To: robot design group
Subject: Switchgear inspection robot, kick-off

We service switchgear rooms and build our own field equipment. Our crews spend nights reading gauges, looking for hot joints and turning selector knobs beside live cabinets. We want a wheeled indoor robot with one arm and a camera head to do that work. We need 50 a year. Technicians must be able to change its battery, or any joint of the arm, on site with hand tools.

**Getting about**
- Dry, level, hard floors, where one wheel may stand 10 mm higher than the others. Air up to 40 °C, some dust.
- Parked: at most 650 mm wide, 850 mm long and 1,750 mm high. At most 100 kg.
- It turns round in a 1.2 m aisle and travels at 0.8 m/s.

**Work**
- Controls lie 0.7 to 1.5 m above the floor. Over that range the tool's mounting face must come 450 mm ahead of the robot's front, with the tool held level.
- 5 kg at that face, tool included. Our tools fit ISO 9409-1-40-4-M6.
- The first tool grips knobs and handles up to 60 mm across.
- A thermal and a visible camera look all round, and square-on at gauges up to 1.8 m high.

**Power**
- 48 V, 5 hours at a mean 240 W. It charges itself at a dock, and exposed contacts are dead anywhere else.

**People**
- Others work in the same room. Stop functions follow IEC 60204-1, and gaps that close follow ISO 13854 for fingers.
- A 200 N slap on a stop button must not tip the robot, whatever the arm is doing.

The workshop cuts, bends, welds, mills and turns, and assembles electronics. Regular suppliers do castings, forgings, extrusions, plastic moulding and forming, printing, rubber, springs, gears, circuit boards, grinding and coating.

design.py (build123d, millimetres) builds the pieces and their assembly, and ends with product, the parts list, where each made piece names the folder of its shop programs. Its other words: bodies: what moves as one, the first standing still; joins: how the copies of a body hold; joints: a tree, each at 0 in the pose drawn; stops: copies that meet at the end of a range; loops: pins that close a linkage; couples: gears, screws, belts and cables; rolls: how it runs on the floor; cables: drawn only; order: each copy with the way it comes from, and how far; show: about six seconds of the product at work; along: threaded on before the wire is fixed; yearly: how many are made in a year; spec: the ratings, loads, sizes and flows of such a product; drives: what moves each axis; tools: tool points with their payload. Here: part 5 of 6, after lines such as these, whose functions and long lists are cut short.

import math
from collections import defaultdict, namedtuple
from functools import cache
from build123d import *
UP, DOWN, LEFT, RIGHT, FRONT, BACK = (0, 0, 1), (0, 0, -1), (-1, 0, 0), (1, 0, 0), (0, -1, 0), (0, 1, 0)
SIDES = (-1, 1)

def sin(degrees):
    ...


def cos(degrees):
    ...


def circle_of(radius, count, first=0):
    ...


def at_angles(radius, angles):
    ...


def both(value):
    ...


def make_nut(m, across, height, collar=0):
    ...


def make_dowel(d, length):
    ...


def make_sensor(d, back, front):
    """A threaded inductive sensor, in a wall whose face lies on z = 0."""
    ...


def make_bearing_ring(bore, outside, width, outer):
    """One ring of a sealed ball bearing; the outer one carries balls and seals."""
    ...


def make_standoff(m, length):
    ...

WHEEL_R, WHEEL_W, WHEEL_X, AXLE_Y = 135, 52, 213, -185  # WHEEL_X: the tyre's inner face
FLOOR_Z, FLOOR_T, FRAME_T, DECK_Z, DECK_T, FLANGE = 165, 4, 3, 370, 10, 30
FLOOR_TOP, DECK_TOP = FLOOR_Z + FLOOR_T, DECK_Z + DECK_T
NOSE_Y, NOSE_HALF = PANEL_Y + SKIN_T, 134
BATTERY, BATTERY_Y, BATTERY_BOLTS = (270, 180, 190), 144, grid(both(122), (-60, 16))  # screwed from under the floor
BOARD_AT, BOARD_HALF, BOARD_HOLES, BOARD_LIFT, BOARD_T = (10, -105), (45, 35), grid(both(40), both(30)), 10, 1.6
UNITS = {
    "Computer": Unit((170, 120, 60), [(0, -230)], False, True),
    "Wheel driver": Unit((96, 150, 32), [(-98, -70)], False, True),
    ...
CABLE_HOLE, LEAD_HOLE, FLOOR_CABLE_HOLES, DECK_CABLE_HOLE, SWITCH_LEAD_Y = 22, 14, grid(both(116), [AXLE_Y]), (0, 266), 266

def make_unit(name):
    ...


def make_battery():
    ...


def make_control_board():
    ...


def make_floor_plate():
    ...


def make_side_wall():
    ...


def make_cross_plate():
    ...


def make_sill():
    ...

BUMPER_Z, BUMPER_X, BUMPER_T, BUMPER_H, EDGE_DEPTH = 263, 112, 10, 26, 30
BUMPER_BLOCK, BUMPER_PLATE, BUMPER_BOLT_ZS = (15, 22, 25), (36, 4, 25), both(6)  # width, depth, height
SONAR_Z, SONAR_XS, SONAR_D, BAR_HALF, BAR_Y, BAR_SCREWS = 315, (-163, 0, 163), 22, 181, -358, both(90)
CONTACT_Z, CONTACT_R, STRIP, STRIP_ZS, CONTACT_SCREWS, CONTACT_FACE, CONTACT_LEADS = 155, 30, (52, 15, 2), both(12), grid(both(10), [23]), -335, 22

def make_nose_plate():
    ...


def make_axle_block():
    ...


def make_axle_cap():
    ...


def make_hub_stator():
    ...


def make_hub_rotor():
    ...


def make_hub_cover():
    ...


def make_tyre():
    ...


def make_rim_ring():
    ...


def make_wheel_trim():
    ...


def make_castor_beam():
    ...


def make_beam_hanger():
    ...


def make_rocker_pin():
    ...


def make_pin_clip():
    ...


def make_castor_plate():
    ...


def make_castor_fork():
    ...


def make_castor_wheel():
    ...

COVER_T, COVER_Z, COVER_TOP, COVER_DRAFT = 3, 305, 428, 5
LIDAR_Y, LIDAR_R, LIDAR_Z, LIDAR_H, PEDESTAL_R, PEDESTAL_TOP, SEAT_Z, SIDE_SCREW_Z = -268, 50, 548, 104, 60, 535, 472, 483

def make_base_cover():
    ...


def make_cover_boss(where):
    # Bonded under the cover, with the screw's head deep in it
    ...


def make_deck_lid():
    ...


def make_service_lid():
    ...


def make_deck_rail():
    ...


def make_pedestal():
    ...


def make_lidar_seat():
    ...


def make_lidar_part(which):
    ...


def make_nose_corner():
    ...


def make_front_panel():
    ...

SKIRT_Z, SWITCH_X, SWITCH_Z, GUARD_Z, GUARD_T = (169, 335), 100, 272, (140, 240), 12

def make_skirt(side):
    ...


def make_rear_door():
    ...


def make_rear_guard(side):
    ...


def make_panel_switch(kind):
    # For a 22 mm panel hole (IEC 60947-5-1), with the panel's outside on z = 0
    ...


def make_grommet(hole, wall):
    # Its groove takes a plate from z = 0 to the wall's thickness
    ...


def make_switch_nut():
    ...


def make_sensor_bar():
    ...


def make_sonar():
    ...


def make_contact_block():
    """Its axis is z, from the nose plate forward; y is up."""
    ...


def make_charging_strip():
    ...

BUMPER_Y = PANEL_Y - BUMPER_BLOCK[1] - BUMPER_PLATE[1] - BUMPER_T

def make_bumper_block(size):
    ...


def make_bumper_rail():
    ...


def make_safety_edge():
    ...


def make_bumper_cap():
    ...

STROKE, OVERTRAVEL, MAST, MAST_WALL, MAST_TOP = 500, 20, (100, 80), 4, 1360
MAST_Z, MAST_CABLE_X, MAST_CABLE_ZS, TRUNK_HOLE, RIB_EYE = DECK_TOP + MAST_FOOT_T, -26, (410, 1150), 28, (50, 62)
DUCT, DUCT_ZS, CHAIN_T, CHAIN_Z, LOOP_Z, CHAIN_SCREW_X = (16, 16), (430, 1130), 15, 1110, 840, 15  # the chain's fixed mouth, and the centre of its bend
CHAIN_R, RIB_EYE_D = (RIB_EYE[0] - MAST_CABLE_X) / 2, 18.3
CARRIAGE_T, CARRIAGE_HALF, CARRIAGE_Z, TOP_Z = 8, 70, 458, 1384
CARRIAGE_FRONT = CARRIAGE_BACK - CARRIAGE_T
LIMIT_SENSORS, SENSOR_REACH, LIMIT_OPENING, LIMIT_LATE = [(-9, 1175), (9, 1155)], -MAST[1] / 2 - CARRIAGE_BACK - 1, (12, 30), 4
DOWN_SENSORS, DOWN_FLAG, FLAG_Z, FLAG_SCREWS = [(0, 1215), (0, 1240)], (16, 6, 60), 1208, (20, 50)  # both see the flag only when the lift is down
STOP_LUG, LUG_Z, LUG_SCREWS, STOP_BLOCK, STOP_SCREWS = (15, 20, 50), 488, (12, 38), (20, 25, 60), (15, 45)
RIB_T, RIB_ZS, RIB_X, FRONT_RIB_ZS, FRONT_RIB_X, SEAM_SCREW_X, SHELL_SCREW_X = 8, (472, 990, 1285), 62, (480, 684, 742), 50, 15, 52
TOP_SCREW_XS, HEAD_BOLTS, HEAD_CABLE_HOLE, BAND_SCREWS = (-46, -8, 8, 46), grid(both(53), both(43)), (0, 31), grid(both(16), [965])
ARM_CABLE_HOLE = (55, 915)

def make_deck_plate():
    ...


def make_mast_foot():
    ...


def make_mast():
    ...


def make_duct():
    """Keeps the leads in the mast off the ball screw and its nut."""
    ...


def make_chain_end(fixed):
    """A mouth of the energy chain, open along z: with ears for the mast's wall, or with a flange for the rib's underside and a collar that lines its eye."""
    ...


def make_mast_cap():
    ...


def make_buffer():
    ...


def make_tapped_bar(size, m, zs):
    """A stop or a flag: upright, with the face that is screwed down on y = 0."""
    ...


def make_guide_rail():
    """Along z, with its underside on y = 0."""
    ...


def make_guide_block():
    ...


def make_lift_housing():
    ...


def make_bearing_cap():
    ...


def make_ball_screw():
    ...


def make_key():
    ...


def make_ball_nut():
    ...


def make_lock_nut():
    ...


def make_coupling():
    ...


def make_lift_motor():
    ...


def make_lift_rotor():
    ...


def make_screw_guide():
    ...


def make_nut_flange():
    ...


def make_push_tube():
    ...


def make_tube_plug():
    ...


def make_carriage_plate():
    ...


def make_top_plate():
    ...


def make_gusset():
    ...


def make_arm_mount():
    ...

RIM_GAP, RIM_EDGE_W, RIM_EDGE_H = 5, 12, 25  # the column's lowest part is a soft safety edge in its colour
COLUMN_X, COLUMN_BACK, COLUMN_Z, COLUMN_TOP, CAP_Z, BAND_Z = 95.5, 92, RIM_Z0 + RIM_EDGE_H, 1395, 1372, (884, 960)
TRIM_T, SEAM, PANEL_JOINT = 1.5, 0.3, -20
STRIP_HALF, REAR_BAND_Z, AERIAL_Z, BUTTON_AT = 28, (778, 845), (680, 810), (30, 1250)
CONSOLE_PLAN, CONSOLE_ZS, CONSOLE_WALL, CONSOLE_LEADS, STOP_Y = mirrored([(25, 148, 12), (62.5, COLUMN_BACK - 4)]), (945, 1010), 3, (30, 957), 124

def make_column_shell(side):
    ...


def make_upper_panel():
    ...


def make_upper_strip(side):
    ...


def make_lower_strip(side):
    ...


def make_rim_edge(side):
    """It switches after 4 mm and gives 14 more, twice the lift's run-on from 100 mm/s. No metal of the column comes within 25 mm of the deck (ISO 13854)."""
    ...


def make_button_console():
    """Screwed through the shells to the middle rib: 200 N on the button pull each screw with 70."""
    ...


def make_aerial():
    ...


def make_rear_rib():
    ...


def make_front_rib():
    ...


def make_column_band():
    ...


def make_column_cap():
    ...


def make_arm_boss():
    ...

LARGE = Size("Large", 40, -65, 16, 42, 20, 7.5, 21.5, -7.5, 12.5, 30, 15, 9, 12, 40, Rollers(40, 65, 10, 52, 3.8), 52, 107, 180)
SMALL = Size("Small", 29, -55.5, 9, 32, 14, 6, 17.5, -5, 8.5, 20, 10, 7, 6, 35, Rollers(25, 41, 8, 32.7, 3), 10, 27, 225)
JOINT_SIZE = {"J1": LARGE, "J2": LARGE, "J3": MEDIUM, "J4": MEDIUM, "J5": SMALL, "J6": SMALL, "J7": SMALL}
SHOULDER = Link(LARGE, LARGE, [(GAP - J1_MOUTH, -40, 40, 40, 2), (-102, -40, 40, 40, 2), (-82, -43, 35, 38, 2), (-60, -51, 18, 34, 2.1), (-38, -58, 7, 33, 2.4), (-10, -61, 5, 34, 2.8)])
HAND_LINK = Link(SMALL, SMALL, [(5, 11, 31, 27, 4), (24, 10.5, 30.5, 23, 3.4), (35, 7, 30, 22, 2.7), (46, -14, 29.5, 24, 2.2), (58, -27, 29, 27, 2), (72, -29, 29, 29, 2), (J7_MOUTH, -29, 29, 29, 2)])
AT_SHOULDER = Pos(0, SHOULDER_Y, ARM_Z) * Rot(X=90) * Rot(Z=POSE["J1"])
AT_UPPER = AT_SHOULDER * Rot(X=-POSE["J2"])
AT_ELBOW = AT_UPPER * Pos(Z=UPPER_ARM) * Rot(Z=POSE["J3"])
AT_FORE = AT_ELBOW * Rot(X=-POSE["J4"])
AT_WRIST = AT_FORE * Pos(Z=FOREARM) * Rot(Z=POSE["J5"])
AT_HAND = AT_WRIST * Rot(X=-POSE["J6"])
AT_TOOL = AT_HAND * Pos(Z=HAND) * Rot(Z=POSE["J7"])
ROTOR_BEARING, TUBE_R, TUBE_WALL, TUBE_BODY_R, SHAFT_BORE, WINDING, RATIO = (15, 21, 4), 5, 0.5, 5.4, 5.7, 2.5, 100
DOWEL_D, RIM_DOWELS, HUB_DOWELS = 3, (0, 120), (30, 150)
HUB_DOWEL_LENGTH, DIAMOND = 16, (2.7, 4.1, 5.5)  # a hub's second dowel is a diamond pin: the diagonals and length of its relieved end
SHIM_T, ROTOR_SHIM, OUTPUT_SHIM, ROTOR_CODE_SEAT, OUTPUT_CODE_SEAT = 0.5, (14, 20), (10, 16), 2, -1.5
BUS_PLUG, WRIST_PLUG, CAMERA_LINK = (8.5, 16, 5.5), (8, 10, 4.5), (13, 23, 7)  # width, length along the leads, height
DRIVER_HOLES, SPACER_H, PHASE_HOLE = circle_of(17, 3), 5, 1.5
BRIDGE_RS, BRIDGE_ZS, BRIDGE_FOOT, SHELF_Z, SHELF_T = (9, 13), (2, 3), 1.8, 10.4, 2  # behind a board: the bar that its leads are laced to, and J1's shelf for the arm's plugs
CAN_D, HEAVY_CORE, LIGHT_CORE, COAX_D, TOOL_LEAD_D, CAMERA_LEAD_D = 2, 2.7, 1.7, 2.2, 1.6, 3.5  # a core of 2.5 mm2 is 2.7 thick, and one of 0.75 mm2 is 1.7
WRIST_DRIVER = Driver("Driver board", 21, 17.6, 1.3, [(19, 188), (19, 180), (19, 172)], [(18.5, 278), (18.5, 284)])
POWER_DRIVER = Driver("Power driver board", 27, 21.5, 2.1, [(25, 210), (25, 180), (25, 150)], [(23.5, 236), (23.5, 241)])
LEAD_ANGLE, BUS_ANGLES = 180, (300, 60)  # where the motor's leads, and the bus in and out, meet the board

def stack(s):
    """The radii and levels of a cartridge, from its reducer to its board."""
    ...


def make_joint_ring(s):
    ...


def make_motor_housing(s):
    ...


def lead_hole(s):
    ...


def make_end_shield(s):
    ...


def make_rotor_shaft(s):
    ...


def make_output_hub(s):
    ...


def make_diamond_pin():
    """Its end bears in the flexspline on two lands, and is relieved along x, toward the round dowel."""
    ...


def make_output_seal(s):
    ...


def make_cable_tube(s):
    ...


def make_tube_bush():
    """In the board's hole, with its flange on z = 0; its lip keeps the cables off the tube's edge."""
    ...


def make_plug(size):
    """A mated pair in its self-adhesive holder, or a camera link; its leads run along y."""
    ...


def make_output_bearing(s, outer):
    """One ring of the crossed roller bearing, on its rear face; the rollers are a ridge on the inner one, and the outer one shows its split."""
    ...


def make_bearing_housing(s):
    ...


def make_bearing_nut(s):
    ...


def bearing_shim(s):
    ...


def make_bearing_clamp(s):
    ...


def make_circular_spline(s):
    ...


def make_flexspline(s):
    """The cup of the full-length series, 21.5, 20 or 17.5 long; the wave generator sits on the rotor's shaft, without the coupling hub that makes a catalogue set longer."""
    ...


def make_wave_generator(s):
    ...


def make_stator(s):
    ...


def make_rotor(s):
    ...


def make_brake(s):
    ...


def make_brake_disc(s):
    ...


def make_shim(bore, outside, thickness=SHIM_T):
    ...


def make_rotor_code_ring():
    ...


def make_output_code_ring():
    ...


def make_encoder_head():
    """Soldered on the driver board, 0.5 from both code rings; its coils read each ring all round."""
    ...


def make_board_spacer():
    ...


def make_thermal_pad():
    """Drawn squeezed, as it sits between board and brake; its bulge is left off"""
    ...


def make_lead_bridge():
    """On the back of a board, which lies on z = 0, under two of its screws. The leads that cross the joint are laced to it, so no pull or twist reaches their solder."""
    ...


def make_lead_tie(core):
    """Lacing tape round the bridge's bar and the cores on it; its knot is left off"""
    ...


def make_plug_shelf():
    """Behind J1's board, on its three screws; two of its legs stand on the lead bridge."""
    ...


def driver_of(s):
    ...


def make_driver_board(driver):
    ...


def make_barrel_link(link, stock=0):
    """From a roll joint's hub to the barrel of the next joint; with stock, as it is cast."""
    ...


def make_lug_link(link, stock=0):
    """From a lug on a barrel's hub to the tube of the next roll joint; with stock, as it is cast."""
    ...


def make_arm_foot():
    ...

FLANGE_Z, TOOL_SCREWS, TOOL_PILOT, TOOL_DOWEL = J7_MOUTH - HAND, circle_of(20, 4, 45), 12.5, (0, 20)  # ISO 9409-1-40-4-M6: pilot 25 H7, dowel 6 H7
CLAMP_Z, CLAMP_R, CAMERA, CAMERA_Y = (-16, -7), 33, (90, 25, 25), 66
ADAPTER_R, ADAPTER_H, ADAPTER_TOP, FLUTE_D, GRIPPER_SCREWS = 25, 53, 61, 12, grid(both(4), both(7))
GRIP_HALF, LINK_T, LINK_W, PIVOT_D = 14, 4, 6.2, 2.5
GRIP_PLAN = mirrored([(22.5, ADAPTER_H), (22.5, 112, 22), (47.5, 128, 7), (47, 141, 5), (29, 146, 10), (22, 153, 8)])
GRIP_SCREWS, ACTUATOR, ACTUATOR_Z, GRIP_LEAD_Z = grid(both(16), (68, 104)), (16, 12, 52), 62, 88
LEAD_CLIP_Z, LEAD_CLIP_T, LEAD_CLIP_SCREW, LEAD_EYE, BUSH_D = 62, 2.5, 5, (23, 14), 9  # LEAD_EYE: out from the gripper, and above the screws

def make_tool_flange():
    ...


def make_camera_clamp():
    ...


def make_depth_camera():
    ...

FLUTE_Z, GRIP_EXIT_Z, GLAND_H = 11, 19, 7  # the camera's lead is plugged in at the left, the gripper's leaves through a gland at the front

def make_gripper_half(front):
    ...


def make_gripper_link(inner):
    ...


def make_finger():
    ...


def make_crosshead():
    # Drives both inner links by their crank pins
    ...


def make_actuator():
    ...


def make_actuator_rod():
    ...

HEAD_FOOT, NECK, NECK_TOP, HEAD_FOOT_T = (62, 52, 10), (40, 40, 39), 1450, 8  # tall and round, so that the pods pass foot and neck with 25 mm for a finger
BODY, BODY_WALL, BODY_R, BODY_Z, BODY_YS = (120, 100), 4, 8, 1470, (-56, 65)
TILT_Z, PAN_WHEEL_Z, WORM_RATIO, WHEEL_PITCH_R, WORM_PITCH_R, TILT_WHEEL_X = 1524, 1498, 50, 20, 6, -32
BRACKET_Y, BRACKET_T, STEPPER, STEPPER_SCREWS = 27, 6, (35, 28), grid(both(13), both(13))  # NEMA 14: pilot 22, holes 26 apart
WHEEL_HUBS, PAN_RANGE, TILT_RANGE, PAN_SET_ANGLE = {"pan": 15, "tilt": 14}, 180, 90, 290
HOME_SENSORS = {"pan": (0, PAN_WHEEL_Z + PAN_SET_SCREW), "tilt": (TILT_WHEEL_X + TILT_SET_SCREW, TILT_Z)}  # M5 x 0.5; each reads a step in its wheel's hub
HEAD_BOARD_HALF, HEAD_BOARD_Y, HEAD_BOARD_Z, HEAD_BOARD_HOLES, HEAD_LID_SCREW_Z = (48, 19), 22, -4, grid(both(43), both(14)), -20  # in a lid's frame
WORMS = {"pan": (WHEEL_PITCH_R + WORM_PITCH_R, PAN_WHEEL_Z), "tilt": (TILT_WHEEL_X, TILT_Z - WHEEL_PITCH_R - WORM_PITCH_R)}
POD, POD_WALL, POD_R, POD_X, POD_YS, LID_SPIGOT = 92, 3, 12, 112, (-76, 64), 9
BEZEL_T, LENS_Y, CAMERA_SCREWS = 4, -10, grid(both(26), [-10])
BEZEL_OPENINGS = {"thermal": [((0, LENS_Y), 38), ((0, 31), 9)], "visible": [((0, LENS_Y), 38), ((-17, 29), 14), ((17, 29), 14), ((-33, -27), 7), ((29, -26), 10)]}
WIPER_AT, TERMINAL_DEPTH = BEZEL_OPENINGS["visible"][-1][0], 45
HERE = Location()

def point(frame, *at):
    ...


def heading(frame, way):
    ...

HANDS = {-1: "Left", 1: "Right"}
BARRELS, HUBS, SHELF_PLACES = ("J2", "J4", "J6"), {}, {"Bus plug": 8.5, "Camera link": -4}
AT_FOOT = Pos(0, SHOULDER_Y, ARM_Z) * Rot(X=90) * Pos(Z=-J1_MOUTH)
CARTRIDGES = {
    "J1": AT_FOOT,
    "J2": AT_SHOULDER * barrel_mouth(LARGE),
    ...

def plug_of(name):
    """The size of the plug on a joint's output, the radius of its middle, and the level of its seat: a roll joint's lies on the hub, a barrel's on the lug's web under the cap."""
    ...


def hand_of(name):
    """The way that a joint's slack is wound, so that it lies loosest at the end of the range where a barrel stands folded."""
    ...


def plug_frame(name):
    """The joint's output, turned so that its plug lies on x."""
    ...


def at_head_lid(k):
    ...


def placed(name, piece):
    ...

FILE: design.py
# A cable is drawn as one sheath round all its cores, and a unit's row of sockets also serves as a junction
# 48 V, 25 A: battery with its own fuse -> two-pole key switch -> fuse block.
# Charging, 15 A: strips -> charge relay and its blocking diode -> 20 A fuse in the fuse block. The control board closes the relay when it measures the dock's voltage on the strips
#   and the battery, which reports to the computer by RS-485, allows it; it opens it before the robot drives off. The diode keeps the strips dead even if the relay welds.
# 48 V drives, 25 A: fuse block -> two contactors in series -> lift driver (10 A) -> wheel driver (2 x 15 A) -> the arm's own contactor -> arm converter.
# 24 V, 25 A (600 W; 5 kg lifted at full reach and speed by J2, J4 and J6 takes 520): arm converter -> chain cable of 2 x 2.5 mm2 and CAN -> plug in the arm's foot -> cores of 2.5 mm2
#   -> the power driver boards of J1 to J4 -> 10 A fuse in the plug under J4's cap -> cores of 0.75 mm2 -> the boards of J5 to J7 (9.2 A at rated torque and speed) -> plug in the tool adapter -> finger actuator.
#   The shunt regulator holds this rail under 26.5 V: lowering that load returns 150 W for half a second. The boards give the motors 25 A and 8 A at most, and measure the rail.
#   The cores that cross a joint are threaded bare, soldered in and laced to the lead bridge. Beyond the cable tube they lie in a loose coil, which takes the joint's turn, and end in a keyed plug.
# 5 V, 0.7 A and USB 3: computer -> USB-C cable -> camera link in the arm's foot -> micro-coaxial lead, whose 2.8 x 1.5 plugs pass every tube and slot -> camera link in the tool adapter -> USB-C cable -> depth camera.
# 12 V, 15 A (10 are used): logic converter -> the fuse block's second bus -> computer 7.5 A, head 5 A, and lidar, safety relay, router and control board 2 A each. Ethernet carries no supply.
# CAN, one line: wheel driver (terminator) - lift driver - control board, with the computer on a short stub - J1 to J7 - finger actuator (terminator).
# Hub motors, their encoders and brakes: wheel driver, one lead each. Lift motor, encoder and brake, and both limit sensors: lift driver. Ultrasonic sensors: control board.
# J1 to J7: motor and brake by their leads, and the encoder head by its pads, to the joint's driver board. The head stores its turn count, and the brake holds the joint while it is off.
# Head, 3.75 A on 2 x 0.75 mm2 (0.4 V lost): head switch -> both cameras and the head board (3 A), which takes its commands from the visible camera's RS-485 port.
#   Head board: step and direction to both steppers, both home sensors, and through the pod terminals the wiper (bridge and encoder), lamps, laser and light sensor.
# Both stop buttons, the reset button and the bumper's edge: safety relay. At once it opens the arm's contactor and takes the arm converter's enable away, so the joints' spring brakes fall (category 0).
#   It quick-stops the lift and has the wheel driver ramp down at 0.9 m/s2; the two main contactors fall at standstill, or after 1.2 s (category 1).
# Both down sensors: safety relay, one to each channel. It reads the wheels' speed, and allows more than 0.15 m/s only while both see the flag; both must lose it at each lift.
# The two rim edges have their own lead and input. They take only the lift's downward enable away and have it jog 20 up; the contactors stay in, and a pressed edge does not bar the reset.
#   The raise button, while held, jogs the lift up at 20 mm/s without the computer. There is no fan.
CABLES, CONTROL_PLUGS = [], {"supply": (-24, 27), "computer": (-6, 27), "drives": (9, 27), "arm": (24, 27), "charge": (-39, -10), **{x: (x / 9, -27) for x in SONAR_XS}}
HEAD_PLUGS = {"supply": (-33, -13), "pan": (-19, -13), "tilt": (-3, -13), "pan home": (11, -13), "tilt home": (23, -13), "thermal": (33.5, -13), "visible": (0, 13)}
BUS_D, USB_D = 7, 5
# The trunk's leads: diameter, and place side by side in duct and chain
TRUNK = {"bus": (BUS_D, 0.9, -3.4), "camera": (USB_D, -4.5, -0.1), "head supply": (4.5, 4.8, 2.7), "head data": (4, 0.4, 2.3), "buttons": (4, -3.2, 4.3), "rim": (3, 5.5, -1.1), "Right aerial": (2.5, -5.3, -3.8), "Left aerial": (2.5, -3.4, -5.6)}


def cable(d, route, finish="black rubber"):
    """Along corners (body, x, y, z), with each bend rounded to 3.3 diameters."""
    corners, through = [Vector(p[1:]) for p in route], []
    runs = [b - a for a, b in zip(corners, corners[1:])]
    bends = [0, *(math.tan(math.radians(abs(a.get_angle(b))) / 2) for a, b in zip(runs, runs[1:])), 0]
    radii = [0.97 * run.length / (a + b + 1e-6) for run, a, b in zip(runs, bends, bends[1:])]
    for k, (body, *_) in enumerate(route):
        before, after = max(k - 1, 0), min(k, len(runs) - 1)
        reach = bends[k] * min(3.3 * d, radii[before], radii[after])
        for run, by in ((runs[before], -reach), (runs[after], reach)) if reach > 0.3 else ((runs[after], 0),):
            through.append([body, list(corners[k] + run.normalized() * by), list(run.normalized())])
    CABLES.append({"d": d, "finish": finish, "through": through})


def on(body, *points, frame=HERE):
    return [(body, *point(frame, *p)) for p in points]


def top_socket(name, u, level, copy=0):
    """Out of a unit on the floor plate, and up to a level."""
    (x, y), (_, width, height) = UNITS[name].spots[copy], UNITS[name].size
    return [(x + u, y - width / 2 + 8, z) for z in (FLOOR_TOP + height - 8, level)]


def end_socket(name, u, to):
    """Out of a unit on the deck, and along y."""
    (x, y), (_, width, height) = UNITS[name].spots[0], UNITS[name].size
    return [(x + u, v, DECK_TOP + height / 2 + 2) for v in (y + math.copysign(width / 2 - 4, to - y), to)]


def board_socket(name, level):
    x, y = CONTROL_PLUGS[name]
    return [(BOARD_AT[0] + x, BOARD_AT[1] + y, z) for z in (FLOOR_TOP + BOARD_LIFT + BOARD_T, level)]


def wire(d, start, via, end, finish="black rubber"):
    cable(d, on("base", *start, *via, *end[::-1]), finish)


def wire_base():
    red, grey, blue, yellow = (f"{colour} rubber" for colour in ("red", "grey", "blue", "yellow"))
    fuse = lambda u, x, level: [*(out := end_socket("Fuse block", u, 82)), (x, 22, out[1][2]), (x, 22, level)]
    converter = lambda u, level: [*(out := end_socket("Arm converter", u, -204)), (*out[1][:2], level)]
    terminal = lambda side, way: [(side * SWITCH_X + way * 10.5, SWITCH_LEAD_Y, SWITCH_Z)]
    window = lambda x, y, level: [(x, y, 398), (x, y, level)]
    wire(7, [(-50, BATTERY_Y + 78, SWITCH_Z)], [(-50, SWITCH_LEAD_Y, SWITCH_Z)], terminal(-1, 1), red)
    wire(7, terminal(-1, -1), [(-147, SWITCH_LEAD_Y, SWITCH_Z), (-147, SWITCH_LEAD_Y, 362), (-147, 36, 362)], fuse(-27, -145, 362)[:3], red)
    for side, z, colour in zip(SIDES, STRIP_ZS, ("black rubber", red)):
        x, top = 1.4 * side, CONTACT_Z + CONTACT_LEADS
        behind = [(x, NOSE_Y - 3, CONTACT_Z + z + 1), (x, NOSE_Y - 3, top), (x, NOSE_Y + 16, top), (x, NOSE_Y + 18 - x, 245)]
        wire(2.5, [(x / 2, CONTACT_FACE + 1, CONTACT_Z + z)], behind, top_socket("Charge relay", x - 8, 245), colour)
    wire(5, top_socket("Charge relay", 9, 282), [(-132, -20, 282)], fuse(-20.5, -132, 282), red)
    wire(3, board_socket("charge", 255), [], top_socket("Charge relay", 0, 255), grey)
    wire(3, [(-33, BATTERY_Y + 78, 279)], [(-33, 246, 279), (-33, 246, 310), (-154, 246, 310), (-154, 246, 362), (-154, 30, 362), (-150, -100, 340)], top_socket("Computer", -50, 340), grey)
    wire(7, fuse(-6, -100, 325), [(-50, -62, 325), (56, -62, 325)], top_socket("Contactor", -8, 325), red)
    wire(7, top_socket("Contactor", 8, 262), [], top_socket("Contactor", -8, 262, 1), red)
    wire(7, top_socket("Contactor", 8, 275, 1), [], top_socket("Lift driver", 26, 275), red)
    wire(7, top_socket("Lift driver", 16, 262), [(0, -165, 262)], top_socket("Wheel driver", -10, 262), red)
    wire(7, top_socket("Wheel driver", -20, 262), [], top_socket("Contactor", 8, 262, 2), red)
    wire(7, top_socket("Contactor", -8, 320, 2), [], converter(-40, 320), red)
    wire(5, end_socket("Arm converter", 40, -74), [], end_socket("Shunt regulator", -15, -74), red)
    wire(5, end_socket("Fuse block", 27, 162), [], end_socket("Logic converter", -27, 162), red)
    wire(5, end_socket("Fuse block", 21, 167), [], end_socket("Logic converter", -21, 167), red)
    wire(4, fuse(-16, -124, 296), [(-50, -70, 296)], board_socket("supply", 296), red)
    wire(4, fuse(-11.7, -110, 340), [(-60, -90, 340)], top_socket("Computer", 70, 340), red)
    wire(3, end_socket("Fuse block", 12, 172), [(-2, 172, 414), (-2, 254, 414)], end_socket("Router", -10, 254), red)
    wire(3, end_socket("Fuse block", 2, 160)[:1], [], end_socket("Safety relay", -4, 160)[:1], red)
    wire(3, end_socket("Fuse block", 4, 88), [(-101, 84, 406), (-101, -30, 406), (-117, -60, 406), (-117, -180, 405), (-4.5, LIDAR_Y + 10, 405), (-4.5, LIDAR_Y + 10, 460)], [(-4.5, LIDAR_Y, LIDAR_Z + 8), (-4.5, LIDAR_Y, 510)], red)
    wire(5, end_socket("Router", 10, 272), [(137, 272, 398), *window(137, 28, 350)], top_socket("Computer", 50, 350), blue)
    wire(5, end_socket("Router", 24, 264), [(130, 264, 405), (130, -150, 405), (0, LIDAR_Y + 10, 405), (0, LIDAR_Y + 10, 460)], [(0, LIDAR_Y, LIDAR_Z + 8), (0, LIDAR_Y, 510)], blue)
    wire(4, board_socket("computer", 285), [], top_socket("Computer", 20, 285), grey)
    wire(4, board_socket("drives", 235), [], top_socket("Lift driver", -26, 235), grey)
    wire(4, top_socket("Lift driver", -16, 245), [(0, -152, 245)], top_socket("Wheel driver", 32, 245), grey)
    wire(4, board_socket("arm", 290), [], converter(-20, 290), grey)
    wire(6, [(0, -30, 215), (0, -58, 215)], [(100, -58, 240)], top_socket("Lift driver", 4, 240), "orange rubber")
    for (x, y), side in zip(FLOOR_CABLE_HOLES, SIDES):
        wire(6, [(side * 150, y, WHEEL_R)], [(x, y, WHEEL_R), (x, y, 250)], top_socket("Wheel driver", 22 * side - 10, 250))
    down_the_mast = lambda x, z, u, y: [(x, 8 - MAST[1] / 2, z), (x, y, z), (u, y, z - 15), (u, y, MAST_CABLE_ZS[0] - 26 - y)]
    for k, (x, z) in enumerate(LIMIT_SENSORS):
        u = 2 - 4 * k - MAST_CABLE_X
        wire(2.5, down_the_mast(x, z, u, -22), [(u, -62 - 4 * k, MAST_CABLE_ZS[0] - 4), *window(120, -62 - 4 * k, 290)], top_socket("Lift driver", -4 - 4 * k, 290), grey)
    for k, (x, z) in enumerate(DOWN_SENSORS):
        u, lane = 2 - 4 * k - MAST_CABLE_X, 4 * k - 140
        wire(2.5, down_the_mast(x, z, u, -25.5), [(u, 4 * k - 58, 410), (lane, 4 * k - 58, 408), (lane, 173 - 4 * k, 408)], end_socket("Safety relay", 4 * k - 28, 173 - 4 * k), yellow)
    for x in SONAR_XS:
        across = [(x, BAR_Y + 28, SONAR_Z), (0.75 * x, BAR_Y + 26, SONAR_Z + 9), (0.3 * x, BAR_Y + 24, SONAR_Z + 9), (x / 50, BAR_Y + 24, SONAR_Z)] if x else []
        wire(2, [(x, BAR_Y + 20, SONAR_Z)], [*across, (x / 50, NOSE_Y + 30, SONAR_Z)], board_socket(x, SONAR_Z), grey)
    wire(3, [(0, BUMPER_Y, BUMPER_Z)], [(0, NOSE_Y + 20, BUMPER_Z), (-140, -110, 320), *window(-138, 30, 320)[::-1], (-138, 270, 400)], end_socket("Safety relay", -16, 270), yellow)
    for side in SIDES:
        y, z = DECK_CABLE_HOLE[1] + 3 * side, SWITCH_Z + 3 * side
        wire(3, [(SWITCH_X - 10, y, z)], [(0, y, z), (0, y, 400)], end_socket("Safety relay", 24 + 2 * side, y), yellow)
    for k in range(2):
        wire(3, end_socket("Safety relay", -22 - 6 * k, 264 - 4 * k), [(4 * k - 132, 264 - 4 * k, 400), *window(4 * k - 132, 30, 310), (-60, -50 - 4 * k, 310), (60, -50 - 4 * k, 310)], top_socket("Contactor", 0, 300, k), yellow)
        stop, x = top_socket(("Lift driver", "Wheel driver")[k], (10, -32)[k], 316), -116 - 4 * k
        wire(3, end_socket("Safety relay", -4 - 4 * k, 240 + 4 * k), [(x + 2, 240 + 4 * k, 416), (x + 2, 36, 416), (x + 2, 36, 316), (x + 30, -70, 316)], stop, yellow)
    wire(3, end_socket("Safety relay", -19, 164), [(-132, 164, 408), (-132, -80, 402), (-132, -80, 290)], top_socket("Contactor", 0, 290, 2), yellow)
    wire(3, end_socket("Safety relay", -14, 160), [(-128, 160, 408), (-128, -68, 416)], end_socket("Arm converter", -35, -68), yellow)


def chain_way(u=0, v=0):
    """Down the energy chain from its fixed mouth, round its bend, and up to the moving mouth."""
    (x, y), r = RIB_EYE, CHAIN_R - u
    bend = [(x - CHAIN_R + a / cos(15), y + v, LOOP_Z + b / cos(15)) for a, b in at_angles(r, range(195, 360, 30))]
    return on("base", (MAST_CABLE_X + u, y + v, CHAIN_Z), *bend) + on("column", (x - u, y + v, RIB_ZS[1] - RIB_T / 2 - 20))


def trunk(name, start, level, end, finish="black rubber"):
    """Into the mast at its foot, up the duct, out high up, through the energy chain, and out of the eye in the middle rib up to a level."""
    (d, u, v), (x, y), duct = TRUNK[name], RIB_EYE, MAST[1] / 2 - MAST_WALL - DUCT[1] / 2
    low, high = MAST_CABLE_ZS[0] - 3 + v, MAST_CABLE_ZS[1] + 3 - v
    fixed = [(MAST_CABLE_X + u, *p) for p in ((74, low), (duct + v, low), (duct + v, high), (y - v, high))]
    cable(d, on("base", *start, *fixed) + chain_way(u, -v) + on("column", (x - u, y - v, level)) + end, finish)


def shelf_end(piece, size, end):
    """Where leads meet a plug on J1's shelf, at its upper (1) or lower end."""
    return SHELF_PLACES[piece], end * size[1] / 2, stack(LARGE).board - BOARD_T - SHELF_Z - size[2] / 2


# Corners in J1's frame: down the mount's slot, and once round the foot, so that the plugs come out of its mouth with the joint
BUS_LOOP = [(4, 50, -126), (10, -11, -134), (-13, -28, -114), (-39, 3, -109), (-20, 24, -103), (3, 28, -86)]
USB_LOOP = [(-4, 50, -126), (3, -5, -129), (-17, -21, -113), (-30, 9, -102), (-22, 22, -92), (-8, 16, -84)]


def wire_column():
    cable(CHAIN_T, chain_way(), "black plastic")  # the chain's links, drawn as one sheath
    x, z = ARM_CABLE_HOLE
    to_arm = lambda y, lift, out: on("column", (x + 12 + lift, y, 1040 - 2 * lift), (x, y, z + lift), (x, CARRIAGE_FRONT - out, z + lift), (12 + lift, CARRIAGE_FRONT - out, z + lift))
    in_foot = lambda loop, *plug: on("column", *loop, shelf_end(*plug, 1), frame=AT_FOOT)
    trunk("bus", [*end_socket("Arm converter", -47, -60), (-92, 74, 412)], 1046, to_arm(-10, -3, 30) + in_foot(BUS_LOOP, "Bus plug", BUS_PLUG), "orange rubber")
    from_computer = [*top_socket("Computer", -70, 350), (-112, -204, 350), (-112, -204, 412), (-108, 82, 419)]
    trunk("camera", from_computer, 1033, to_arm(-17, 3.5, 38) + in_foot(USB_LOOP, "Camera link", CAMERA_LINK))
    middle = lambda name, u, x: [*end_socket(name, u, 160), (x, 160, 406), (x, 92, 408)]
    for name, start, side, finish in (("head data", middle("Router", -28, 8), 1, "blue rubber"), ("head supply", end_socket("Fuse block", 26, 90), -1, "red rubber")):
        a = 2.3 * side
        up = on("column", *[(RIB_EYE[0], RIB_EYE[1] + a, RIB_ZS[2] + z) for z in both(30)], (a, 54, TOP_Z - 23), (a, HEAD_CABLE_HOLE[1], TOP_Z - 4))
        slack = on("column", *[(u, v, COLUMN_TOP + w) for u, v, w in HEAD_LOOPS[name]], (a, 0, NECK_TOP + 10))
        trunk(name, start, RIB_ZS[2] - 100, up + slack + on("head", (a, 0, 1514), (a + 10, -28, 1509), (a + 10, -28, 1536)) + switch_socket(a + 10, -6, 0), finish)
    (u, z), (x, low), y, switch = BUTTON_AT, CONSOLE_LEADS, COLUMN_BACK - 30, CONSOLE_ZS[1] - 38
    to_stop = lambda a: on("column", (18 + a, 68, 1030), (20 + a, 68, low), (x + a, 84, low), (x + a, 108 + a, low), (a, STOP_Y + a, low), (a, STOP_Y, switch))
    trunk("buttons", middle("Safety relay", 26, -2), 1030, to_stop(2), "yellow rubber")
    cable(3, to_stop(-2)[:0:-1] + on("column", (14, 68, 1010), (u, y + 12, 1100), (u, y, z - 40), (u, y, z - 10.5)), "yellow rubber")
    for a in both(2):
        cable(1.8, on("column", (u - 10.5, y + a, z), (10.5 - u, y + a, z)), "yellow rubber")
    rim, level = COLUMN_BACK - RIM_EDGE_W, COLUMN_Z + 4
    cable(3, on("column", (-20, rim, level), (-20, rim - 14, level), (20, rim - 14, level), (20, rim, level)), "yellow rubber")
    trunk("rim", middle("Safety relay", 20, -8), 1050, on("column", (30, 82, 1050), (-60, 82, 1050), (-60, y, 1030), (-60, y, level), (-60, rim, level)), "yellow rubber")
    for side in SIDES:
        over = [(40, 82, 1045), (-72, 80, 1045)] * (side < 0) + [(side * 72, 40, 1045), (side * 72, 8, 1045), (side * 72, 8, AERIAL_Z[0] + 20), (side * (COLUMN_X + TRIM_T), 8, AERIAL_Z[0] + 20)]
        trunk(f"{HANDS[side]} aerial", middle("Router", -20 + 2 * side, 13 + 1.5 * side), 1045, on("column", *over))


# Corners above the column's top: half a turn lies loose in the head's foot, and takes the pan's twist
HEAD_LOOPS = {"head data": [(2, 31, 5), (28, 20, 8), (28, -20, 8), (0, -24, 10), (2, 0, 18)], "head supply": [(-2, 31, 5), (-30, 18, 8), (-27, -18, 8), (-3, -24, 5), (-2, 0, 18)]}


def switch_socket(x, v, out):
    """On the switch's parts, and out from them."""
    top = HEAD_BOARD_Z - BOARD_T - 7
    return on("head", *[(x, HEAD_BOARD_Y + v, z) for z in dict.fromkeys((top, top - out))], frame=at_head_lid(0))


def head_socket(name, out=14, aside=0):
    x, v = HEAD_PLUGS[name]
    return on("head", *[(aside - x, HEAD_BOARD_Y + v, HEAD_BOARD_Z - BOARD_T - z) for z in (0, out)], frame=at_head_lid(1))


def wire_head():
    high = BODY_Z + BODY[1] - 14
    cable(3, switch_socket(30, 10, 10) + on("head", (30, 34, high - 2), (-33, 36, high - 2)) + head_socket("supply", 20)[::-1], "red rubber")
    for name, (x, z) in WORMS.items():
        cable(3, head_socket(name) + on("head", (x, BRACKET_Y + 16, z + 30), (x, BRACKET_Y + 16, z + STEPPER[0] / 2)), "grey rubber")
    for name, (x, z) in HOME_SENSORS.items():
        back = WHEEL_HUBS[name] + 25.8
        cable(2, head_socket(f"{name} home", 11) + on("head", (x, back + 7, z), (x, back, z)), "grey rubber")
    for side, kind in zip(SIDES, BEZEL_OPENINGS):
        x, pod, terminal = 1.2 * side, Pos(side * POD_X, 0, TILT_Z), POD_YS[0] + TERMINAL_DEPTH
        into_shaft = lambda z: on("head", (x, -28, z)) + on("pods", (x, -14, z), (x, 0, z), (side * (POD_X - 29), 0, z))
        camera = on("pods", (-21, 0, -1.1), frame=pod) if side > 0 else on("pods", (0, 0, -1.1), (0, POD_YS[0] + LID_SPIGOT + 55, -1.1), frame=pod)
        cable(2, switch_socket(x, 8, 12) + into_shaft(TILT_Z - 1.1) + camera, "blue rubber")
        to_terminal = on("pods", (-side * 26, 0, 13), (0, -8, 13), (0, terminal + 5, 13), frame=pod)
        cable(2.4, head_socket(kind, 20) + on("head", (x, 20, high), (x, -24, high)) + into_shaft(TILT_Z + 1.2) + to_terminal)
        for (u, v), d in BEZEL_OPENINGS[kind][1:]:
            back = POD_YS[0] - BEZEL_T + (42 if (u, v) == WIPER_AT else 12)
            ends = [(u / 2, terminal - 15, 13), (u / 2, terminal - 5, 13)] if v > 0 else [(u, terminal + 14, v), (u, terminal + 14, 13), (math.copysign(10, u), terminal + 14, 13), (math.copysign(10, u), terminal + 5, 13)]
            for shift, colour in zip(both(0.9), ("black", "red")):
                cable(1.5, on("pods", (u, back, v), (u, back + 7, v), *ends, frame=pod * Pos(shift * (v > 0), 0, shift * (v < 0))), f"{colour} rubber")
    cable(2, on("pods", (4, terminal + 5, 13), (4, terminal + 24, 16), (4, terminal + 30, LENS_Y + 19), frame=pod), "grey rubber")  # the visible camera's RS-485


# In the arm the bus is of loose PTFE-insulated cores, which bear twisting. Four leads run together: the CAN pair, both cores, and the camera's micro-coaxial lead
LEAD_FINISHES, PAD_ANGLES, COAX = ("green rubber", "red rubber", "black rubber"), (-20, -6, 6), 3
Station = namedtuple("Station", "body at across flat hand")
RAMP = ((0.1, -240, 0.25), (0.45, -120, 0.5), (0.85, -75, 0.8), (0.9, -30, 0.95))  # out of the cable tube into a coil: share of its radius, angle, share of its level
# Each joint's coil: first radius, first level, turns. With the run in the tube, 200 to 500 of lead lie free between bridge and plug
COILS = {"J1": (14, 32, 2.5), "J2": (13, 23.5, 2), "J3": (13, 31, 2.5), "J4": (13, 21.6, 1.25), "J5": (10.5, 30, 2.5), "J6": (10.5, 21, 1.25), "J7": (7.8, 16, 4)}
# From a joint's plug to the next joint's board, in the link's frame: up a neck's wall, or flat through a lug's slot
LINK_WAYS = {
    "J1": (AT_SHOULDER, [(-22, 22, -104), (-31, 4, -90), (-46, 6, -50)]),
    "J2": (AT_UPPER, [(34.5, 24, 16), (34, 14, 28), (30, 6, 50), (12, -12, 74)]),
    "J3": (AT_ELBOW, [(-22, 19, -82), (-22, 4, -68), (-43, 6, -42)]),
    "J4": (AT_FORE, [(31, -14, 21), (30.5, -10, 27), (28, -4, 38), (12, -10, 50)]),
    "J5": (AT_WRIST, [(-18, 16, -78), (-22, 4, -64), (-26, 7, -34)]),
    "J6": (AT_HAND, [(27, 9, 13), (25.5, 10, 19), (25, 7, 29), (16, -9, 46)]),
}


def polar(r, angle, z=0):
    return r * cos(angle), r * sin(angle), z


def station(body, frame, at, across, flat=False, hand=1):
    return Station(body, Vector(point(frame, *at)), Vector(heading(frame, across)), flat, hand)


def lane(k, core, way):
    """The corners of one of the four leads: they lie in a row where a station is flat, and else folded into a square."""
    half, corners = max(core, COAX_D) / 2, []
    for before, here, after in zip([way[0], *way], way, [*way[1:], way[-1]]):
        ahead = sum((run.normalized() for run in (here.at - before.at, after.at - here.at) if run.length), Vector()).normalized()
        across = here.across if here.flat else (here.across - ahead * here.across.dot(ahead)).normalized()
        a, b = ((-core, (CAN_D - core) / 2, (CAN_D + core) / 2, BUS_PLUG[0] / 2 + 1.4)[k], 0) if here.flat else ((-half, half), (-half, -half), (half, -half), (half, half))[k]
        corners.append((here.body, *(here.at + across * a + ahead.cross(across) * b * here.hand)))
    return corners


def core_of(name):
    return LIGHT_CORE if JOINT_SIZE[name] is SMALL else HEAVY_CORE


def board_back(name):
    return stack(JOINT_SIZE[name]).board - BOARD_T


def bus_pad(name, body, k, outgoing):
    """A barrel's incoming leads are soldered in from the board's front, and all others from its back."""
    angle = BUS_ANGLES[1] + PAD_ANGLES[k] if outgoing else BUS_ANGLES[0] - PAD_ANGLES[k]
    return on(body, polar(driver_of(JOINT_SIZE[name]).bus, angle, board_back(name) + BOARD_T * (name in BARRELS and not outgoing)), frame=CARTRIDGES[name])


def through_joint(name, fixed, moving, frame, r1, z1, end):
    """Over the lead bridge, down the cable tube, and round the coil, which ends at that radius, level and angle of the frame."""
    (r0, z0, turns), hand, out, cartridge = COILS[name], hand_of(name), BUS_ANGLES[1], CARTRIDGES[name]
    level, count, side = board_back(name) - BRIDGE_ZS[1] - max(core_of(name), CAN_D) / 2, round(12 * turns), polar(1, out + 90)
    way = [station(fixed, cartridge, polar(r, out, level), side, True) for r in (BRIDGE_RS[1] + 1.5, BRIDGE_RS[0] + 0.5)]
    way += [station(fixed, cartridge, polar(-0.8, out, z), side) for z in (level - 0.3, level + 20)]
    first = end - hand * 360 * turns
    corners = [(r0 * share, first + hand * angle, z0 * rise) for share, angle, rise in RAMP]
    corners += [(r0 + (r1 - r0) * k / count, first + hand * 30 * k, z0 + (z1 - z0) * k / count) for k in range(count + 1)]
    return way + [station(moving, frame, polar(r, angle, z), polar(-1, angle), hand=hand) for r, angle, z in corners]


def past_plug(name, body):
    """The stations into a joint's plug, and those from its far end along the link."""
    (size, r, seat), hand, (frame, corners) = plug_of(name), hand_of(name), LINK_WAYS[name]
    level = seat + (3.1 + max(core_of(name), COAX_D) / 2 if name in BARRELS else size[2] / 2)  # over the lug's screws
    into, out_of = ([station(body, plug_frame(name), (r - inward, side * hand * (size[1] / 2 + run), level), LEFT, True, hand) for inward, run in ((0, 0), (0.8, 3.5))] for side in SIDES)
    return into[::-1], out_of + [station(body, frame, at, (0, -hand, 0), name in BARRELS, hand) for at in corners]

def wire_joint(name, body):
    """Motor and brake, to the joint's board."""
    s = JOINT_SIZE[name]
    level, (x, y), driver = stack(s), lead_hole(s), driver_of(s)
    for (u, v), (r, angle) in zip(circle_of(0.85, 3, 240)[::-1], driver.phases):
        pad = circle_of(r, 1, angle)[0]
        cable(1.4, on(body, (x + u, y + v, level.shield + 0.5), (x + u, y + v, level.tail - 1.5), (*pad, level.board), frame=CARTRIDGES[name]), "red rubber")
    for r, angle in driver.brake:
        cable(1, on(body, *[polar(r, angle, z) for z in (level.tail, level.board)], frame=CARTRIDGES[name]), "yellow rubber")


def wire_link(name, fixed, moving, following):
    """The bus across a joint to its plug, and on to the next board; gives the camera lead's corners, which pass the plug."""
    (_, r, seat), (plug, onward), board = plug_of(name), past_plug(name, moving), driver_of(JOINT_SIZE[following])
    crossing = [*through_joint(name, fixed, moving, plug_frame(name), r - 0.5, COILS[name][1] if name in BARRELS else seat + 5, -hand_of(name) * 75), *plug]
    back, frame = board_back(following), CARTRIDGES[following]
    arrival = (board.bus * cos(BUS_ANGLES[0]), -board.r - 1, back + BOARD_T + SPACER_H - 1.6) if following in BARRELS else polar(board.bus - 1, BUS_ANGLES[0] + 3, back - 4)
    for k, finish in enumerate(LEAD_FINISHES):
        core, next_core = core_of(name), core_of(following)
        cable(core if k else CAN_D, bus_pad(name, fixed, k, True) + lane(k, core, crossing), finish)
        cable(next_core if k else CAN_D, lane(k, next_core, [*onward, station(moving, frame, arrival, polar(-1, BUS_ANGLES[0] + 90), True)]) + bus_pad(following, moving, k, False), finish)
    round_board = on(moving, (0, -board.r - 5, back + 4), (0, 1 - board.r, back - 3.2), frame=frame) if following in BARRELS else []
    return lane(COAX, core_of(name), crossing)[2:] + lane(COAX, core_of(following), onward) + round_board


def wire_arm():
    names, bodies = list(JOINT_SIZE), ["column", "shoulder", "upper arm", "elbow", "forearm", "wrist", "hand", "tool"]
    for name, body in zip(names, bodies):
        wire_joint(name, body)
    x, y, z = shelf_end("Bus plug", BUS_PLUG, -1)
    for k, (finish, a) in enumerate(zip(LEAD_FINISHES, (HEAVY_CORE, 0.35, -2.35))):
        cable(HEAVY_CORE if k else CAN_D, on("column", (x + a, y, z), (x + 2 * a, y - 13, z), frame=AT_FOOT) + bus_pad("J1", "column", k, False), finish)
    x, y, z = shelf_end("Camera link", CAMERA_LINK, -1)
    coax = on("column", (x, y, z), (x - 3, -28, z), (3, -26, board_back("J1") - 3.5), frame=AT_FOOT)
    for name, fixed, moving, following in zip(names, bodies, bodies[1:], names[1:]):
        coax += wire_link(name, fixed, moving, following)
    # J7's four turns lie in tool flange and adapter, and wind tighter or wider. The gripper's supply and its CAN are each a thin pair
    way = through_joint("J7", "hand", "tool", AT_TOOL * Pos(Z=FLANGE_Z), COILS["J7"][0], COILS["J7"][1] + 18, 0)
    clip, end = GRIP_PLAN[0][0] + LEAD_EYE[0], WRIST_PLUG[1] / 2
    for k, a in enumerate(both(0.8)):
        to_plug = on("tool", (5, 7.5 - a, 11), (a, 10, GRIP_EXIT_Z - 2 * a), (a, end, GRIP_EXIT_Z - 2 * a), frame=AT_TOOL)
        cable(TOOL_LEAD_D, bus_pad("J7", "hand", k, True) + lane(k + 1, LIGHT_CORE, way) + to_plug, LEAD_FINISHES[k])
        outside = [(a, -end, GRIP_EXIT_Z), (a, -ADAPTER_R - GLAND_H - 5, GRIP_EXIT_Z), (a, -ADAPTER_R - 4, 44 - a), (24, -24, 52 - a), (clip, a, 58), (clip, a, GRIP_LEAD_Z), (ACTUATOR[0] / 2, a, GRIP_LEAD_Z)]
        cable(TOOL_LEAD_D, on("tool", *outside, frame=AT_TOOL))
    cable(COAX_D, coax + lane(0, LIGHT_CORE, way)[2:] + on("tool", (4, 6, 9), (-4, 7, 11), (-7, CAMERA_LINK[2] / 2, 15), frame=AT_TOOL))
    z, link = GRIP_EXIT_Z, -WRIST_PLUG[2] / 2 - CAMERA_LINK[1]
    cable(CAMERA_LEAD_D, on("tool", (link, 0, z), (-55, 0, z), (-78, 30, z - 2), (-78, CAMERA_Y, CLAMP_Z[1] + CAMERA[2] / 2), (-CAMERA[0] / 2, CAMERA_Y, CLAMP_Z[1] + CAMERA[2] / 2), frame=AT_TOOL))


wire_base()
wire_column()
wire_head()
wire_arm()

if __name__ == "__main__":
    assembly = Compound(children=[
        *placed("Floor plate", make_floor_plate()),  # Floor plate
        *placed("Cross plate", make_cross_plate()),  # Cross plate
        *placed("Sill", make_sill()),  # Sill
        *placed("Side wall", make_side_wall()),  # Side wall
        *placed("Weld nut M5", make_nut(5, 10, 4)),  # Weld nut M5
        *placed("Nose plate", make_nose_plate()),  # Nose plate
        *placed("Nose corner", make_nose_corner()),  # Nose corner
        *placed("Weld nut M4", make_nut(4, 9, 3.5)),  # Weld nut M4
        *placed("Grommet", make_grommet(CABLE_HOLE, FLOOR_T)),  # Grommet
        *placed("Nose grommet", make_grommet(LEAD_HOLE, FRAME_T)),  # Nose grommet
        *placed("Hub motor stator", make_hub_stator()),  # Hub motor stator
        *placed("Hub motor rotor", make_hub_rotor()),  # Hub motor rotor
        *placed("Hub motor cover", make_hub_cover()),  # Hub motor cover
        *placed("Tyre", make_tyre()),  # Tyre
        *placed("Wheel trim", make_wheel_trim()),  # Wheel trim
        *placed("Rim ring", make_rim_ring()),  # Rim ring
        *placed("Axle block", make_axle_block()),  # Axle block
        *placed("Axle cap", make_axle_cap()),  # Axle cap
        *placed("Castor beam", make_castor_beam()),  # Castor beam
        *placed("Castor plate", make_castor_plate()),  # Castor plate
        *placed("Castor fork", make_castor_fork()),  # Castor fork
        *placed("Castor wheel", make_castor_wheel()),  # Castor wheel
        *placed("Nylon nut M6", make_nut(6, 10, 5.2, 1.8)),  # Nylon nut M6
        *placed("Beam hanger", make_beam_hanger()),  # Beam hanger
        *placed("Rocker pin", make_rocker_pin()),  # Rocker pin
        *placed("Pin clip", make_pin_clip()),  # Pin clip
        *placed("Contact block", make_contact_block()),  # Contact block
        *placed("Charging strip", make_charging_strip()),  # Charging strip
        *placed("Front panel", make_front_panel()),  # Front panel
        *placed("Bumper block", make_bumper_block(BUMPER_BLOCK)),  # Bumper block
        *placed("Bumper plate", make_bumper_block(BUMPER_PLATE)),  # Bumper plate
        *placed("Bumper rail", make_bumper_rail()),  # Bumper rail
        *placed("Safety edge", make_safety_edge()),  # Safety edge
        *placed("Bumper cap", make_bumper_cap()),  # Bumper cap
        *placed("Sensor bar", make_sensor_bar()),  # Sensor bar
        *placed("Ultrasonic sensor", make_sonar()),  # Ultrasonic sensor
        *placed("Computer", make_unit("Computer")),  # Computer
        *placed("Wheel driver", make_unit("Wheel driver")),  # Wheel driver
        *placed("Lift driver", make_unit("Lift driver")),  # Lift driver
        *placed("Contactor", make_unit("Contactor")),  # Contactor
        *placed("Charge relay", make_unit("Charge relay")),  # Charge relay
        *placed("Board standoff", make_standoff(3, BOARD_LIFT)),  # Board standoff
        *placed("Control board", make_control_board()),  # Control board
        *placed("Deck plate", make_deck_plate()),  # Deck plate
        *placed("Deck grommet", make_grommet(CABLE_HOLE, DECK_T)),  # Deck grommet
        *placed("Lift housing", make_lift_housing()),  # Lift housing
        *placed("Thrust bearing outer ring", make_bearing_ring(12, 28, 8, True)),  # Thrust bearing outer ring
        *placed("Thrust bearing inner ring", make_bearing_ring(12, 28, 8, False)),  # Thrust bearing inner ring
        *placed("Bearing cap", make_bearing_cap()),  # Bearing cap
        *placed("Ball screw", make_ball_screw()),  # Ball screw
        *placed("Ball nut", make_ball_nut()),  # Ball nut
        *placed("Nut flange", make_nut_flange()),  # Nut flange
        *placed("Screw guide", make_screw_guide()),  # Screw guide
        *placed("Lock nut", make_lock_nut()),  # Lock nut
        *placed("Key", make_key()),  # Key
        *placed("Coupling", make_coupling()),  # Coupling
        *placed("Lift motor", make_lift_motor()),  # Lift motor
        *placed("Lift motor rotor", make_lift_rotor()),  # Lift motor rotor
        *placed("Battery", make_battery()),  # Battery
        *placed("Arm converter", make_unit("Arm converter")),  # Arm converter
        *placed("Shunt regulator", make_unit("Shunt regulator")),  # Shunt regulator
        *placed("Logic converter", make_unit("Logic converter")),  # Logic converter
        *placed("Safety relay", make_unit("Safety relay")),  # Safety relay
        *placed("Router", make_unit("Router")),  # Router
        *placed("Fuse block", make_unit("Fuse block")),  # Fuse block
        *placed("Lid standoff", make_standoff(3, COVER_TOP - COVER_T - DECK_TOP)),  # Lid standoff
        *placed("Mast foot", make_mast_foot()),  # Mast foot
        *placed("Mast", make_mast()),  # Mast
        *placed("Trunk grommet", make_grommet(TRUNK_HOLE, MAST_WALL)),  # Trunk grommet
        *placed("Cable duct", make_duct()),  # Cable duct
        *placed("Fixed chain end", make_chain_end(True)),  # Fixed chain end
        *placed("Left skirt", make_skirt(-1)),  # Left skirt
        *placed("Left rear guard", make_rear_guard(-1)),  # Left rear guard
        *placed("Key switch", make_panel_switch("key")),  # Key switch
        *placed("Switch nut", make_switch_nut()),  # Switch nut
        *placed("Right skirt", make_skirt(1)),  # Right skirt
        *placed("Right rear guard", make_rear_guard(1)),  # Right rear guard
        *placed("Rear door", make_rear_door()),  # Rear door
        *placed("Stop button", make_panel_switch("stop")),  # Stop button
        *placed("Base cover", make_base_cover()),  # Base cover
        *placed("Front cover boss", make_cover_boss("Front")),  # Front cover boss
        *placed("Middle cover boss", make_cover_boss("Middle")),  # Middle cover boss
        *placed("Rear cover boss", make_cover_boss("Rear")),  # Rear cover boss
        *placed("Deck rail", make_deck_rail()),  # Deck rail
        *placed("Deck lid", make_deck_lid()),  # Deck lid
        *placed("Service lid", make_service_lid()),  # Service lid
        *placed("Lid grommet", make_grommet(CABLE_HOLE, COVER_T)),  # Lid grommet
        *placed("Pedestal", make_pedestal()),  # Pedestal
        *placed("Lidar seat", make_lidar_seat()),  # Lidar seat
        *placed("Lidar base", make_lidar_part("base")),  # Lidar base
        *placed("Lidar window", make_lidar_part("window")),  # Lidar window
        *placed("Lidar top", make_lidar_part("top")),  # Lidar top
        *placed("Guide block", make_guide_block()),  # Guide block
        *placed("Limit sensor", make_sensor(8, 8, SENSOR_REACH)),  # Limit sensor
        *placed("Down sensor", make_sensor(8, 8, SENSOR_REACH - DOWN_FLAG[1])),  # Down sensor
        *placed("Sensor nut", make_nut(8, 13, 4)),  # Sensor nut
        *placed("Push tube", make_push_tube()),  # Push tube
        *placed("Tube plug", make_tube_plug()),  # Tube plug
        *placed("Mast cap", make_mast_cap()),  # Mast cap
        *placed("Buffer", make_buffer()),  # Buffer
        *placed("Stop block", make_tapped_bar(STOP_BLOCK, 6, STOP_SCREWS)),  # Stop block
        *placed("Stop lug", make_tapped_bar(STOP_LUG, 6, LUG_SCREWS)),  # Stop lug
        *placed("Down flag", make_tapped_bar(DOWN_FLAG, 4, FLAG_SCREWS)),  # Down flag
        *placed("Carriage plate", make_carriage_plate()),  # Carriage plate
        *placed("Carriage grommet", make_grommet(CABLE_HOLE, CARRIAGE_T)),  # Carriage grommet
        *placed("Guide rail", make_guide_rail()),  # Guide rail
        *placed("Arm mount", make_arm_mount()),  # Arm mount
        *placed("Foot dowel", make_dowel(5, 16)),  # Foot dowel
        *placed("Front rib", make_front_rib()),  # Front rib
        *placed("Rear rib", make_rear_rib()),  # Rear rib
        *placed("Rib grommet", make_grommet(RIB_EYE_D, RIB_T)),  # Rib grommet
        *placed("Moving chain end", make_chain_end(False)),  # Moving chain end
        *placed("Gusset", make_gusset()),  # Gusset
        *placed("Top plate", make_top_plate()),  # Top plate
        *placed("Arm foot", make_arm_foot()),  # Arm foot
        *placed("Left column shell", make_column_shell(-1)),  # Left column shell
        *placed("Left rim edge", make_rim_edge(-1)),  # Left rim edge
        *placed("Reset button", make_panel_switch("reset")),  # Reset button
        *placed("Raise button", make_panel_switch("reset")),  # Raise button
        *placed("Right column shell", make_column_shell(1)),  # Right column shell
        *placed("Right rim edge", make_rim_edge(1)),  # Right rim edge
        *placed("Button console", make_button_console()),  # Button console
        *placed("Column band", make_column_band()),  # Column band
        *placed("Upper panel", make_upper_panel()),  # Upper panel
        *placed("Column cap", make_column_cap()),  # Column cap
        *placed("Left upper strip", make_upper_strip(-1)),  # Left upper strip
        *placed("Left lower strip", make_lower_strip(-1)),  # Left lower strip
        *placed("Aerial", make_aerial()),  # Aerial
        *placed("Right upper strip", make_upper_strip(1)),  # Right upper strip
        *placed("Right lower strip", make_lower_strip(1)),  # Right lower strip
        *placed("Arm boss", make_arm_boss()),  # Arm boss
        *placed("Large motor housing", make_motor_housing(LARGE)),  # Large motor housing
        *placed("Rotor bearing outer ring", make_bearing_ring(*ROTOR_BEARING, True)),  # Rotor bearing outer ring
        *placed("Rotor bearing inner ring", make_bearing_ring(*ROTOR_BEARING, False)),  # Rotor bearing inner ring
        *placed("Large rotor shaft", make_rotor_shaft(LARGE)),  # Large rotor shaft
        *placed("Large stator", make_stator(LARGE)),  # Large stator
        *placed("Large rotor", make_rotor(LARGE)),  # Large rotor
        *placed("Large end shield", make_end_shield(LARGE)),  # Large end shield
        *placed("Large brake", make_brake(LARGE)),  # Large brake
        *placed("Large brake disc", make_brake_disc(LARGE)),  # Large brake disc
        *placed("Large circular spline", make_circular_spline(LARGE)),  # Large circular spline
        *placed("Large flexspline", make_flexspline(LARGE)),  # Large flexspline
        *placed("Large wave generator", make_wave_generator(LARGE)),  # Large wave generator
        *placed("Large output bearing outer ring", make_output_bearing(LARGE, True)),  # Large output bearing outer ring
        *placed("Large output bearing inner ring", make_output_bearing(LARGE, False)),  # Large output bearing inner ring
        *placed("Large bearing housing", make_bearing_housing(LARGE)),  # Large bearing housing
        *placed("Large bearing nut", make_bearing_nut(LARGE)),  # Large bearing nut
        *placed("Large bearing clamp", make_bearing_clamp(LARGE)),  # Large bearing clamp
        *placed("Large clamp shim", make_shim(*bearing_shim(LARGE))),  # Large clamp shim
        *placed("Large output seal", make_output_seal(LARGE)),  # Large output seal
        *placed("Large output hub", make_output_hub(LARGE)),  # Large output hub
        *placed("Large cable tube", make_cable_tube(LARGE)),  # Large cable tube
        *placed("Spline dowel", make_dowel(DOWEL_D, 10)),  # Spline dowel
        *placed("Hub dowel", make_dowel(DOWEL_D, HUB_DOWEL_LENGTH)),  # Hub dowel
        *placed("Hub diamond pin", make_diamond_pin()),  # Hub diamond pin
        *placed("Lug dowel", make_dowel(DOWEL_D, 8)),  # Lug dowel
        *placed("Rotor code ring", make_rotor_code_ring()),  # Rotor code ring
        *placed("Output code ring", make_output_code_ring()),  # Output code ring
        *placed("Encoder head", make_encoder_head()),  # Encoder head
        *placed("Tube bush", make_tube_bush()),  # Tube bush
        *placed("Rotor shim", make_shim(*ROTOR_SHIM)),  # Rotor shim
        *placed("Output shim", make_shim(*OUTPUT_SHIM)),  # Output shim
        *placed("Board spacer", make_board_spacer()),  # Board spacer
        *placed("Thermal pad", make_thermal_pad()),  # Thermal pad
        *placed("Lead bridge", make_lead_bridge()),  # Lead bridge
        *placed("Lead tie", make_lead_tie(HEAVY_CORE)),  # Lead tie
        *placed("Wrist lead tie", make_lead_tie(CAN_D)),  # Wrist lead tie
        *placed("Plug shelf", make_plug_shelf()),  # Plug shelf
        *placed("Camera link", make_plug(CAMERA_LINK)),  # Camera link
        *placed("Power driver board", make_driver_board(POWER_DRIVER)),  # Power driver board
        *placed("Large joint ring", make_joint_ring(LARGE)),  # Large joint ring
        *placed("Bus plug", make_plug(BUS_PLUG)),  # Bus plug
        *placed("Fused plug", make_plug(BUS_PLUG)),  # Fused plug
        *placed("Wrist plug", make_plug(WRIST_PLUG)),  # Wrist plug
        *placed("Shoulder link", make_barrel_link(SHOULDER)),  # Shoulder link
        *placed("Hand link", make_lug_link(HAND_LINK)),  # Hand link
        *placed("Small motor housing", make_motor_housing(SMALL)),  # Small motor housing
        *placed("Small rotor shaft", make_rotor_shaft(SMALL)),  # Small rotor shaft
        *placed("Small stator", make_stator(SMALL)),  # Small stator
        *placed("Small rotor", make_rotor(SMALL)),  # Small rotor
        *placed("Small end shield", make_end_shield(SMALL)),  # Small end shield
        *placed("Small brake", make_brake(SMALL)),  # Small brake
        *placed("Small brake disc", make_brake_disc(SMALL)),  # Small brake disc
        *placed("Small circular spline", make_circular_spline(SMALL)),  # Small circular spline
        *placed("Small flexspline", make_flexspline(SMALL)),  # Small flexspline
        *placed("Small wave generator", make_wave_generator(SMALL)),  # Small wave generator
        *placed("Small output bearing outer ring", make_output_bearing(SMALL, True)),  # Small output bearing outer ring
        *placed("Small output bearing inner ring", make_output_bearing(SMALL, False)),  # Small output bearing inner ring
        *placed("Small bearing housing", make_bearing_housing(SMALL)),  # Small bearing housing
        *placed("Small bearing nut", make_bearing_nut(SMALL)),  # Small bearing nut
        *placed("Small bearing clamp", make_bearing_clamp(SMALL)),  # Small bearing clamp
        *placed("Small clamp shim", make_shim(*bearing_shim(SMALL))),  # Small clamp shim
        *placed("Small output seal", make_output_seal(SMALL)),  # Small output seal
        *placed("Small output hub", make_output_hub(SMALL)),  # Small output hub
        *placed("Small cable tube", make_cable_tube(SMALL)),  # Small cable tube
        *placed("Driver board", make_driver_board(WRIST_DRIVER)),  # Driver board
        *placed("Small joint ring", make_joint_ring(SMALL)),  # Small joint ring
        *placed("Tool flange", make_tool_flange()),  # Tool flange
        *placed("Camera clamp", make_camera_clamp()),  # Camera clamp
        *placed("Depth camera", make_depth_camera()),  # Depth camera
        *placed("Gripper front half", make_gripper_half(True)),  # Gripper front half
        *placed("Finger actuator", make_actuator()),  # Finger actuator
        *placed("Finger actuator rod", make_actuator_rod()),  # Finger actuator rod
        *placed("Crosshead", make_crosshead()),  # Crosshead
        *placed("Inner link", make_gripper_link(True)),  # Inner link
        *placed("Crank pin", make_dowel(PIVOT_D, 12)),  # Crank pin
        *placed("Outer link", make_gripper_link(False)),  # Outer link
        *placed("Gripper rear half", make_gripper_half(False)),  # Gripper rear half
        *placed("Pivot pin", make_dowel(PIVOT_D, 28)),  # Pivot pin
        *placed("Finger", make_finger()),  # Finger
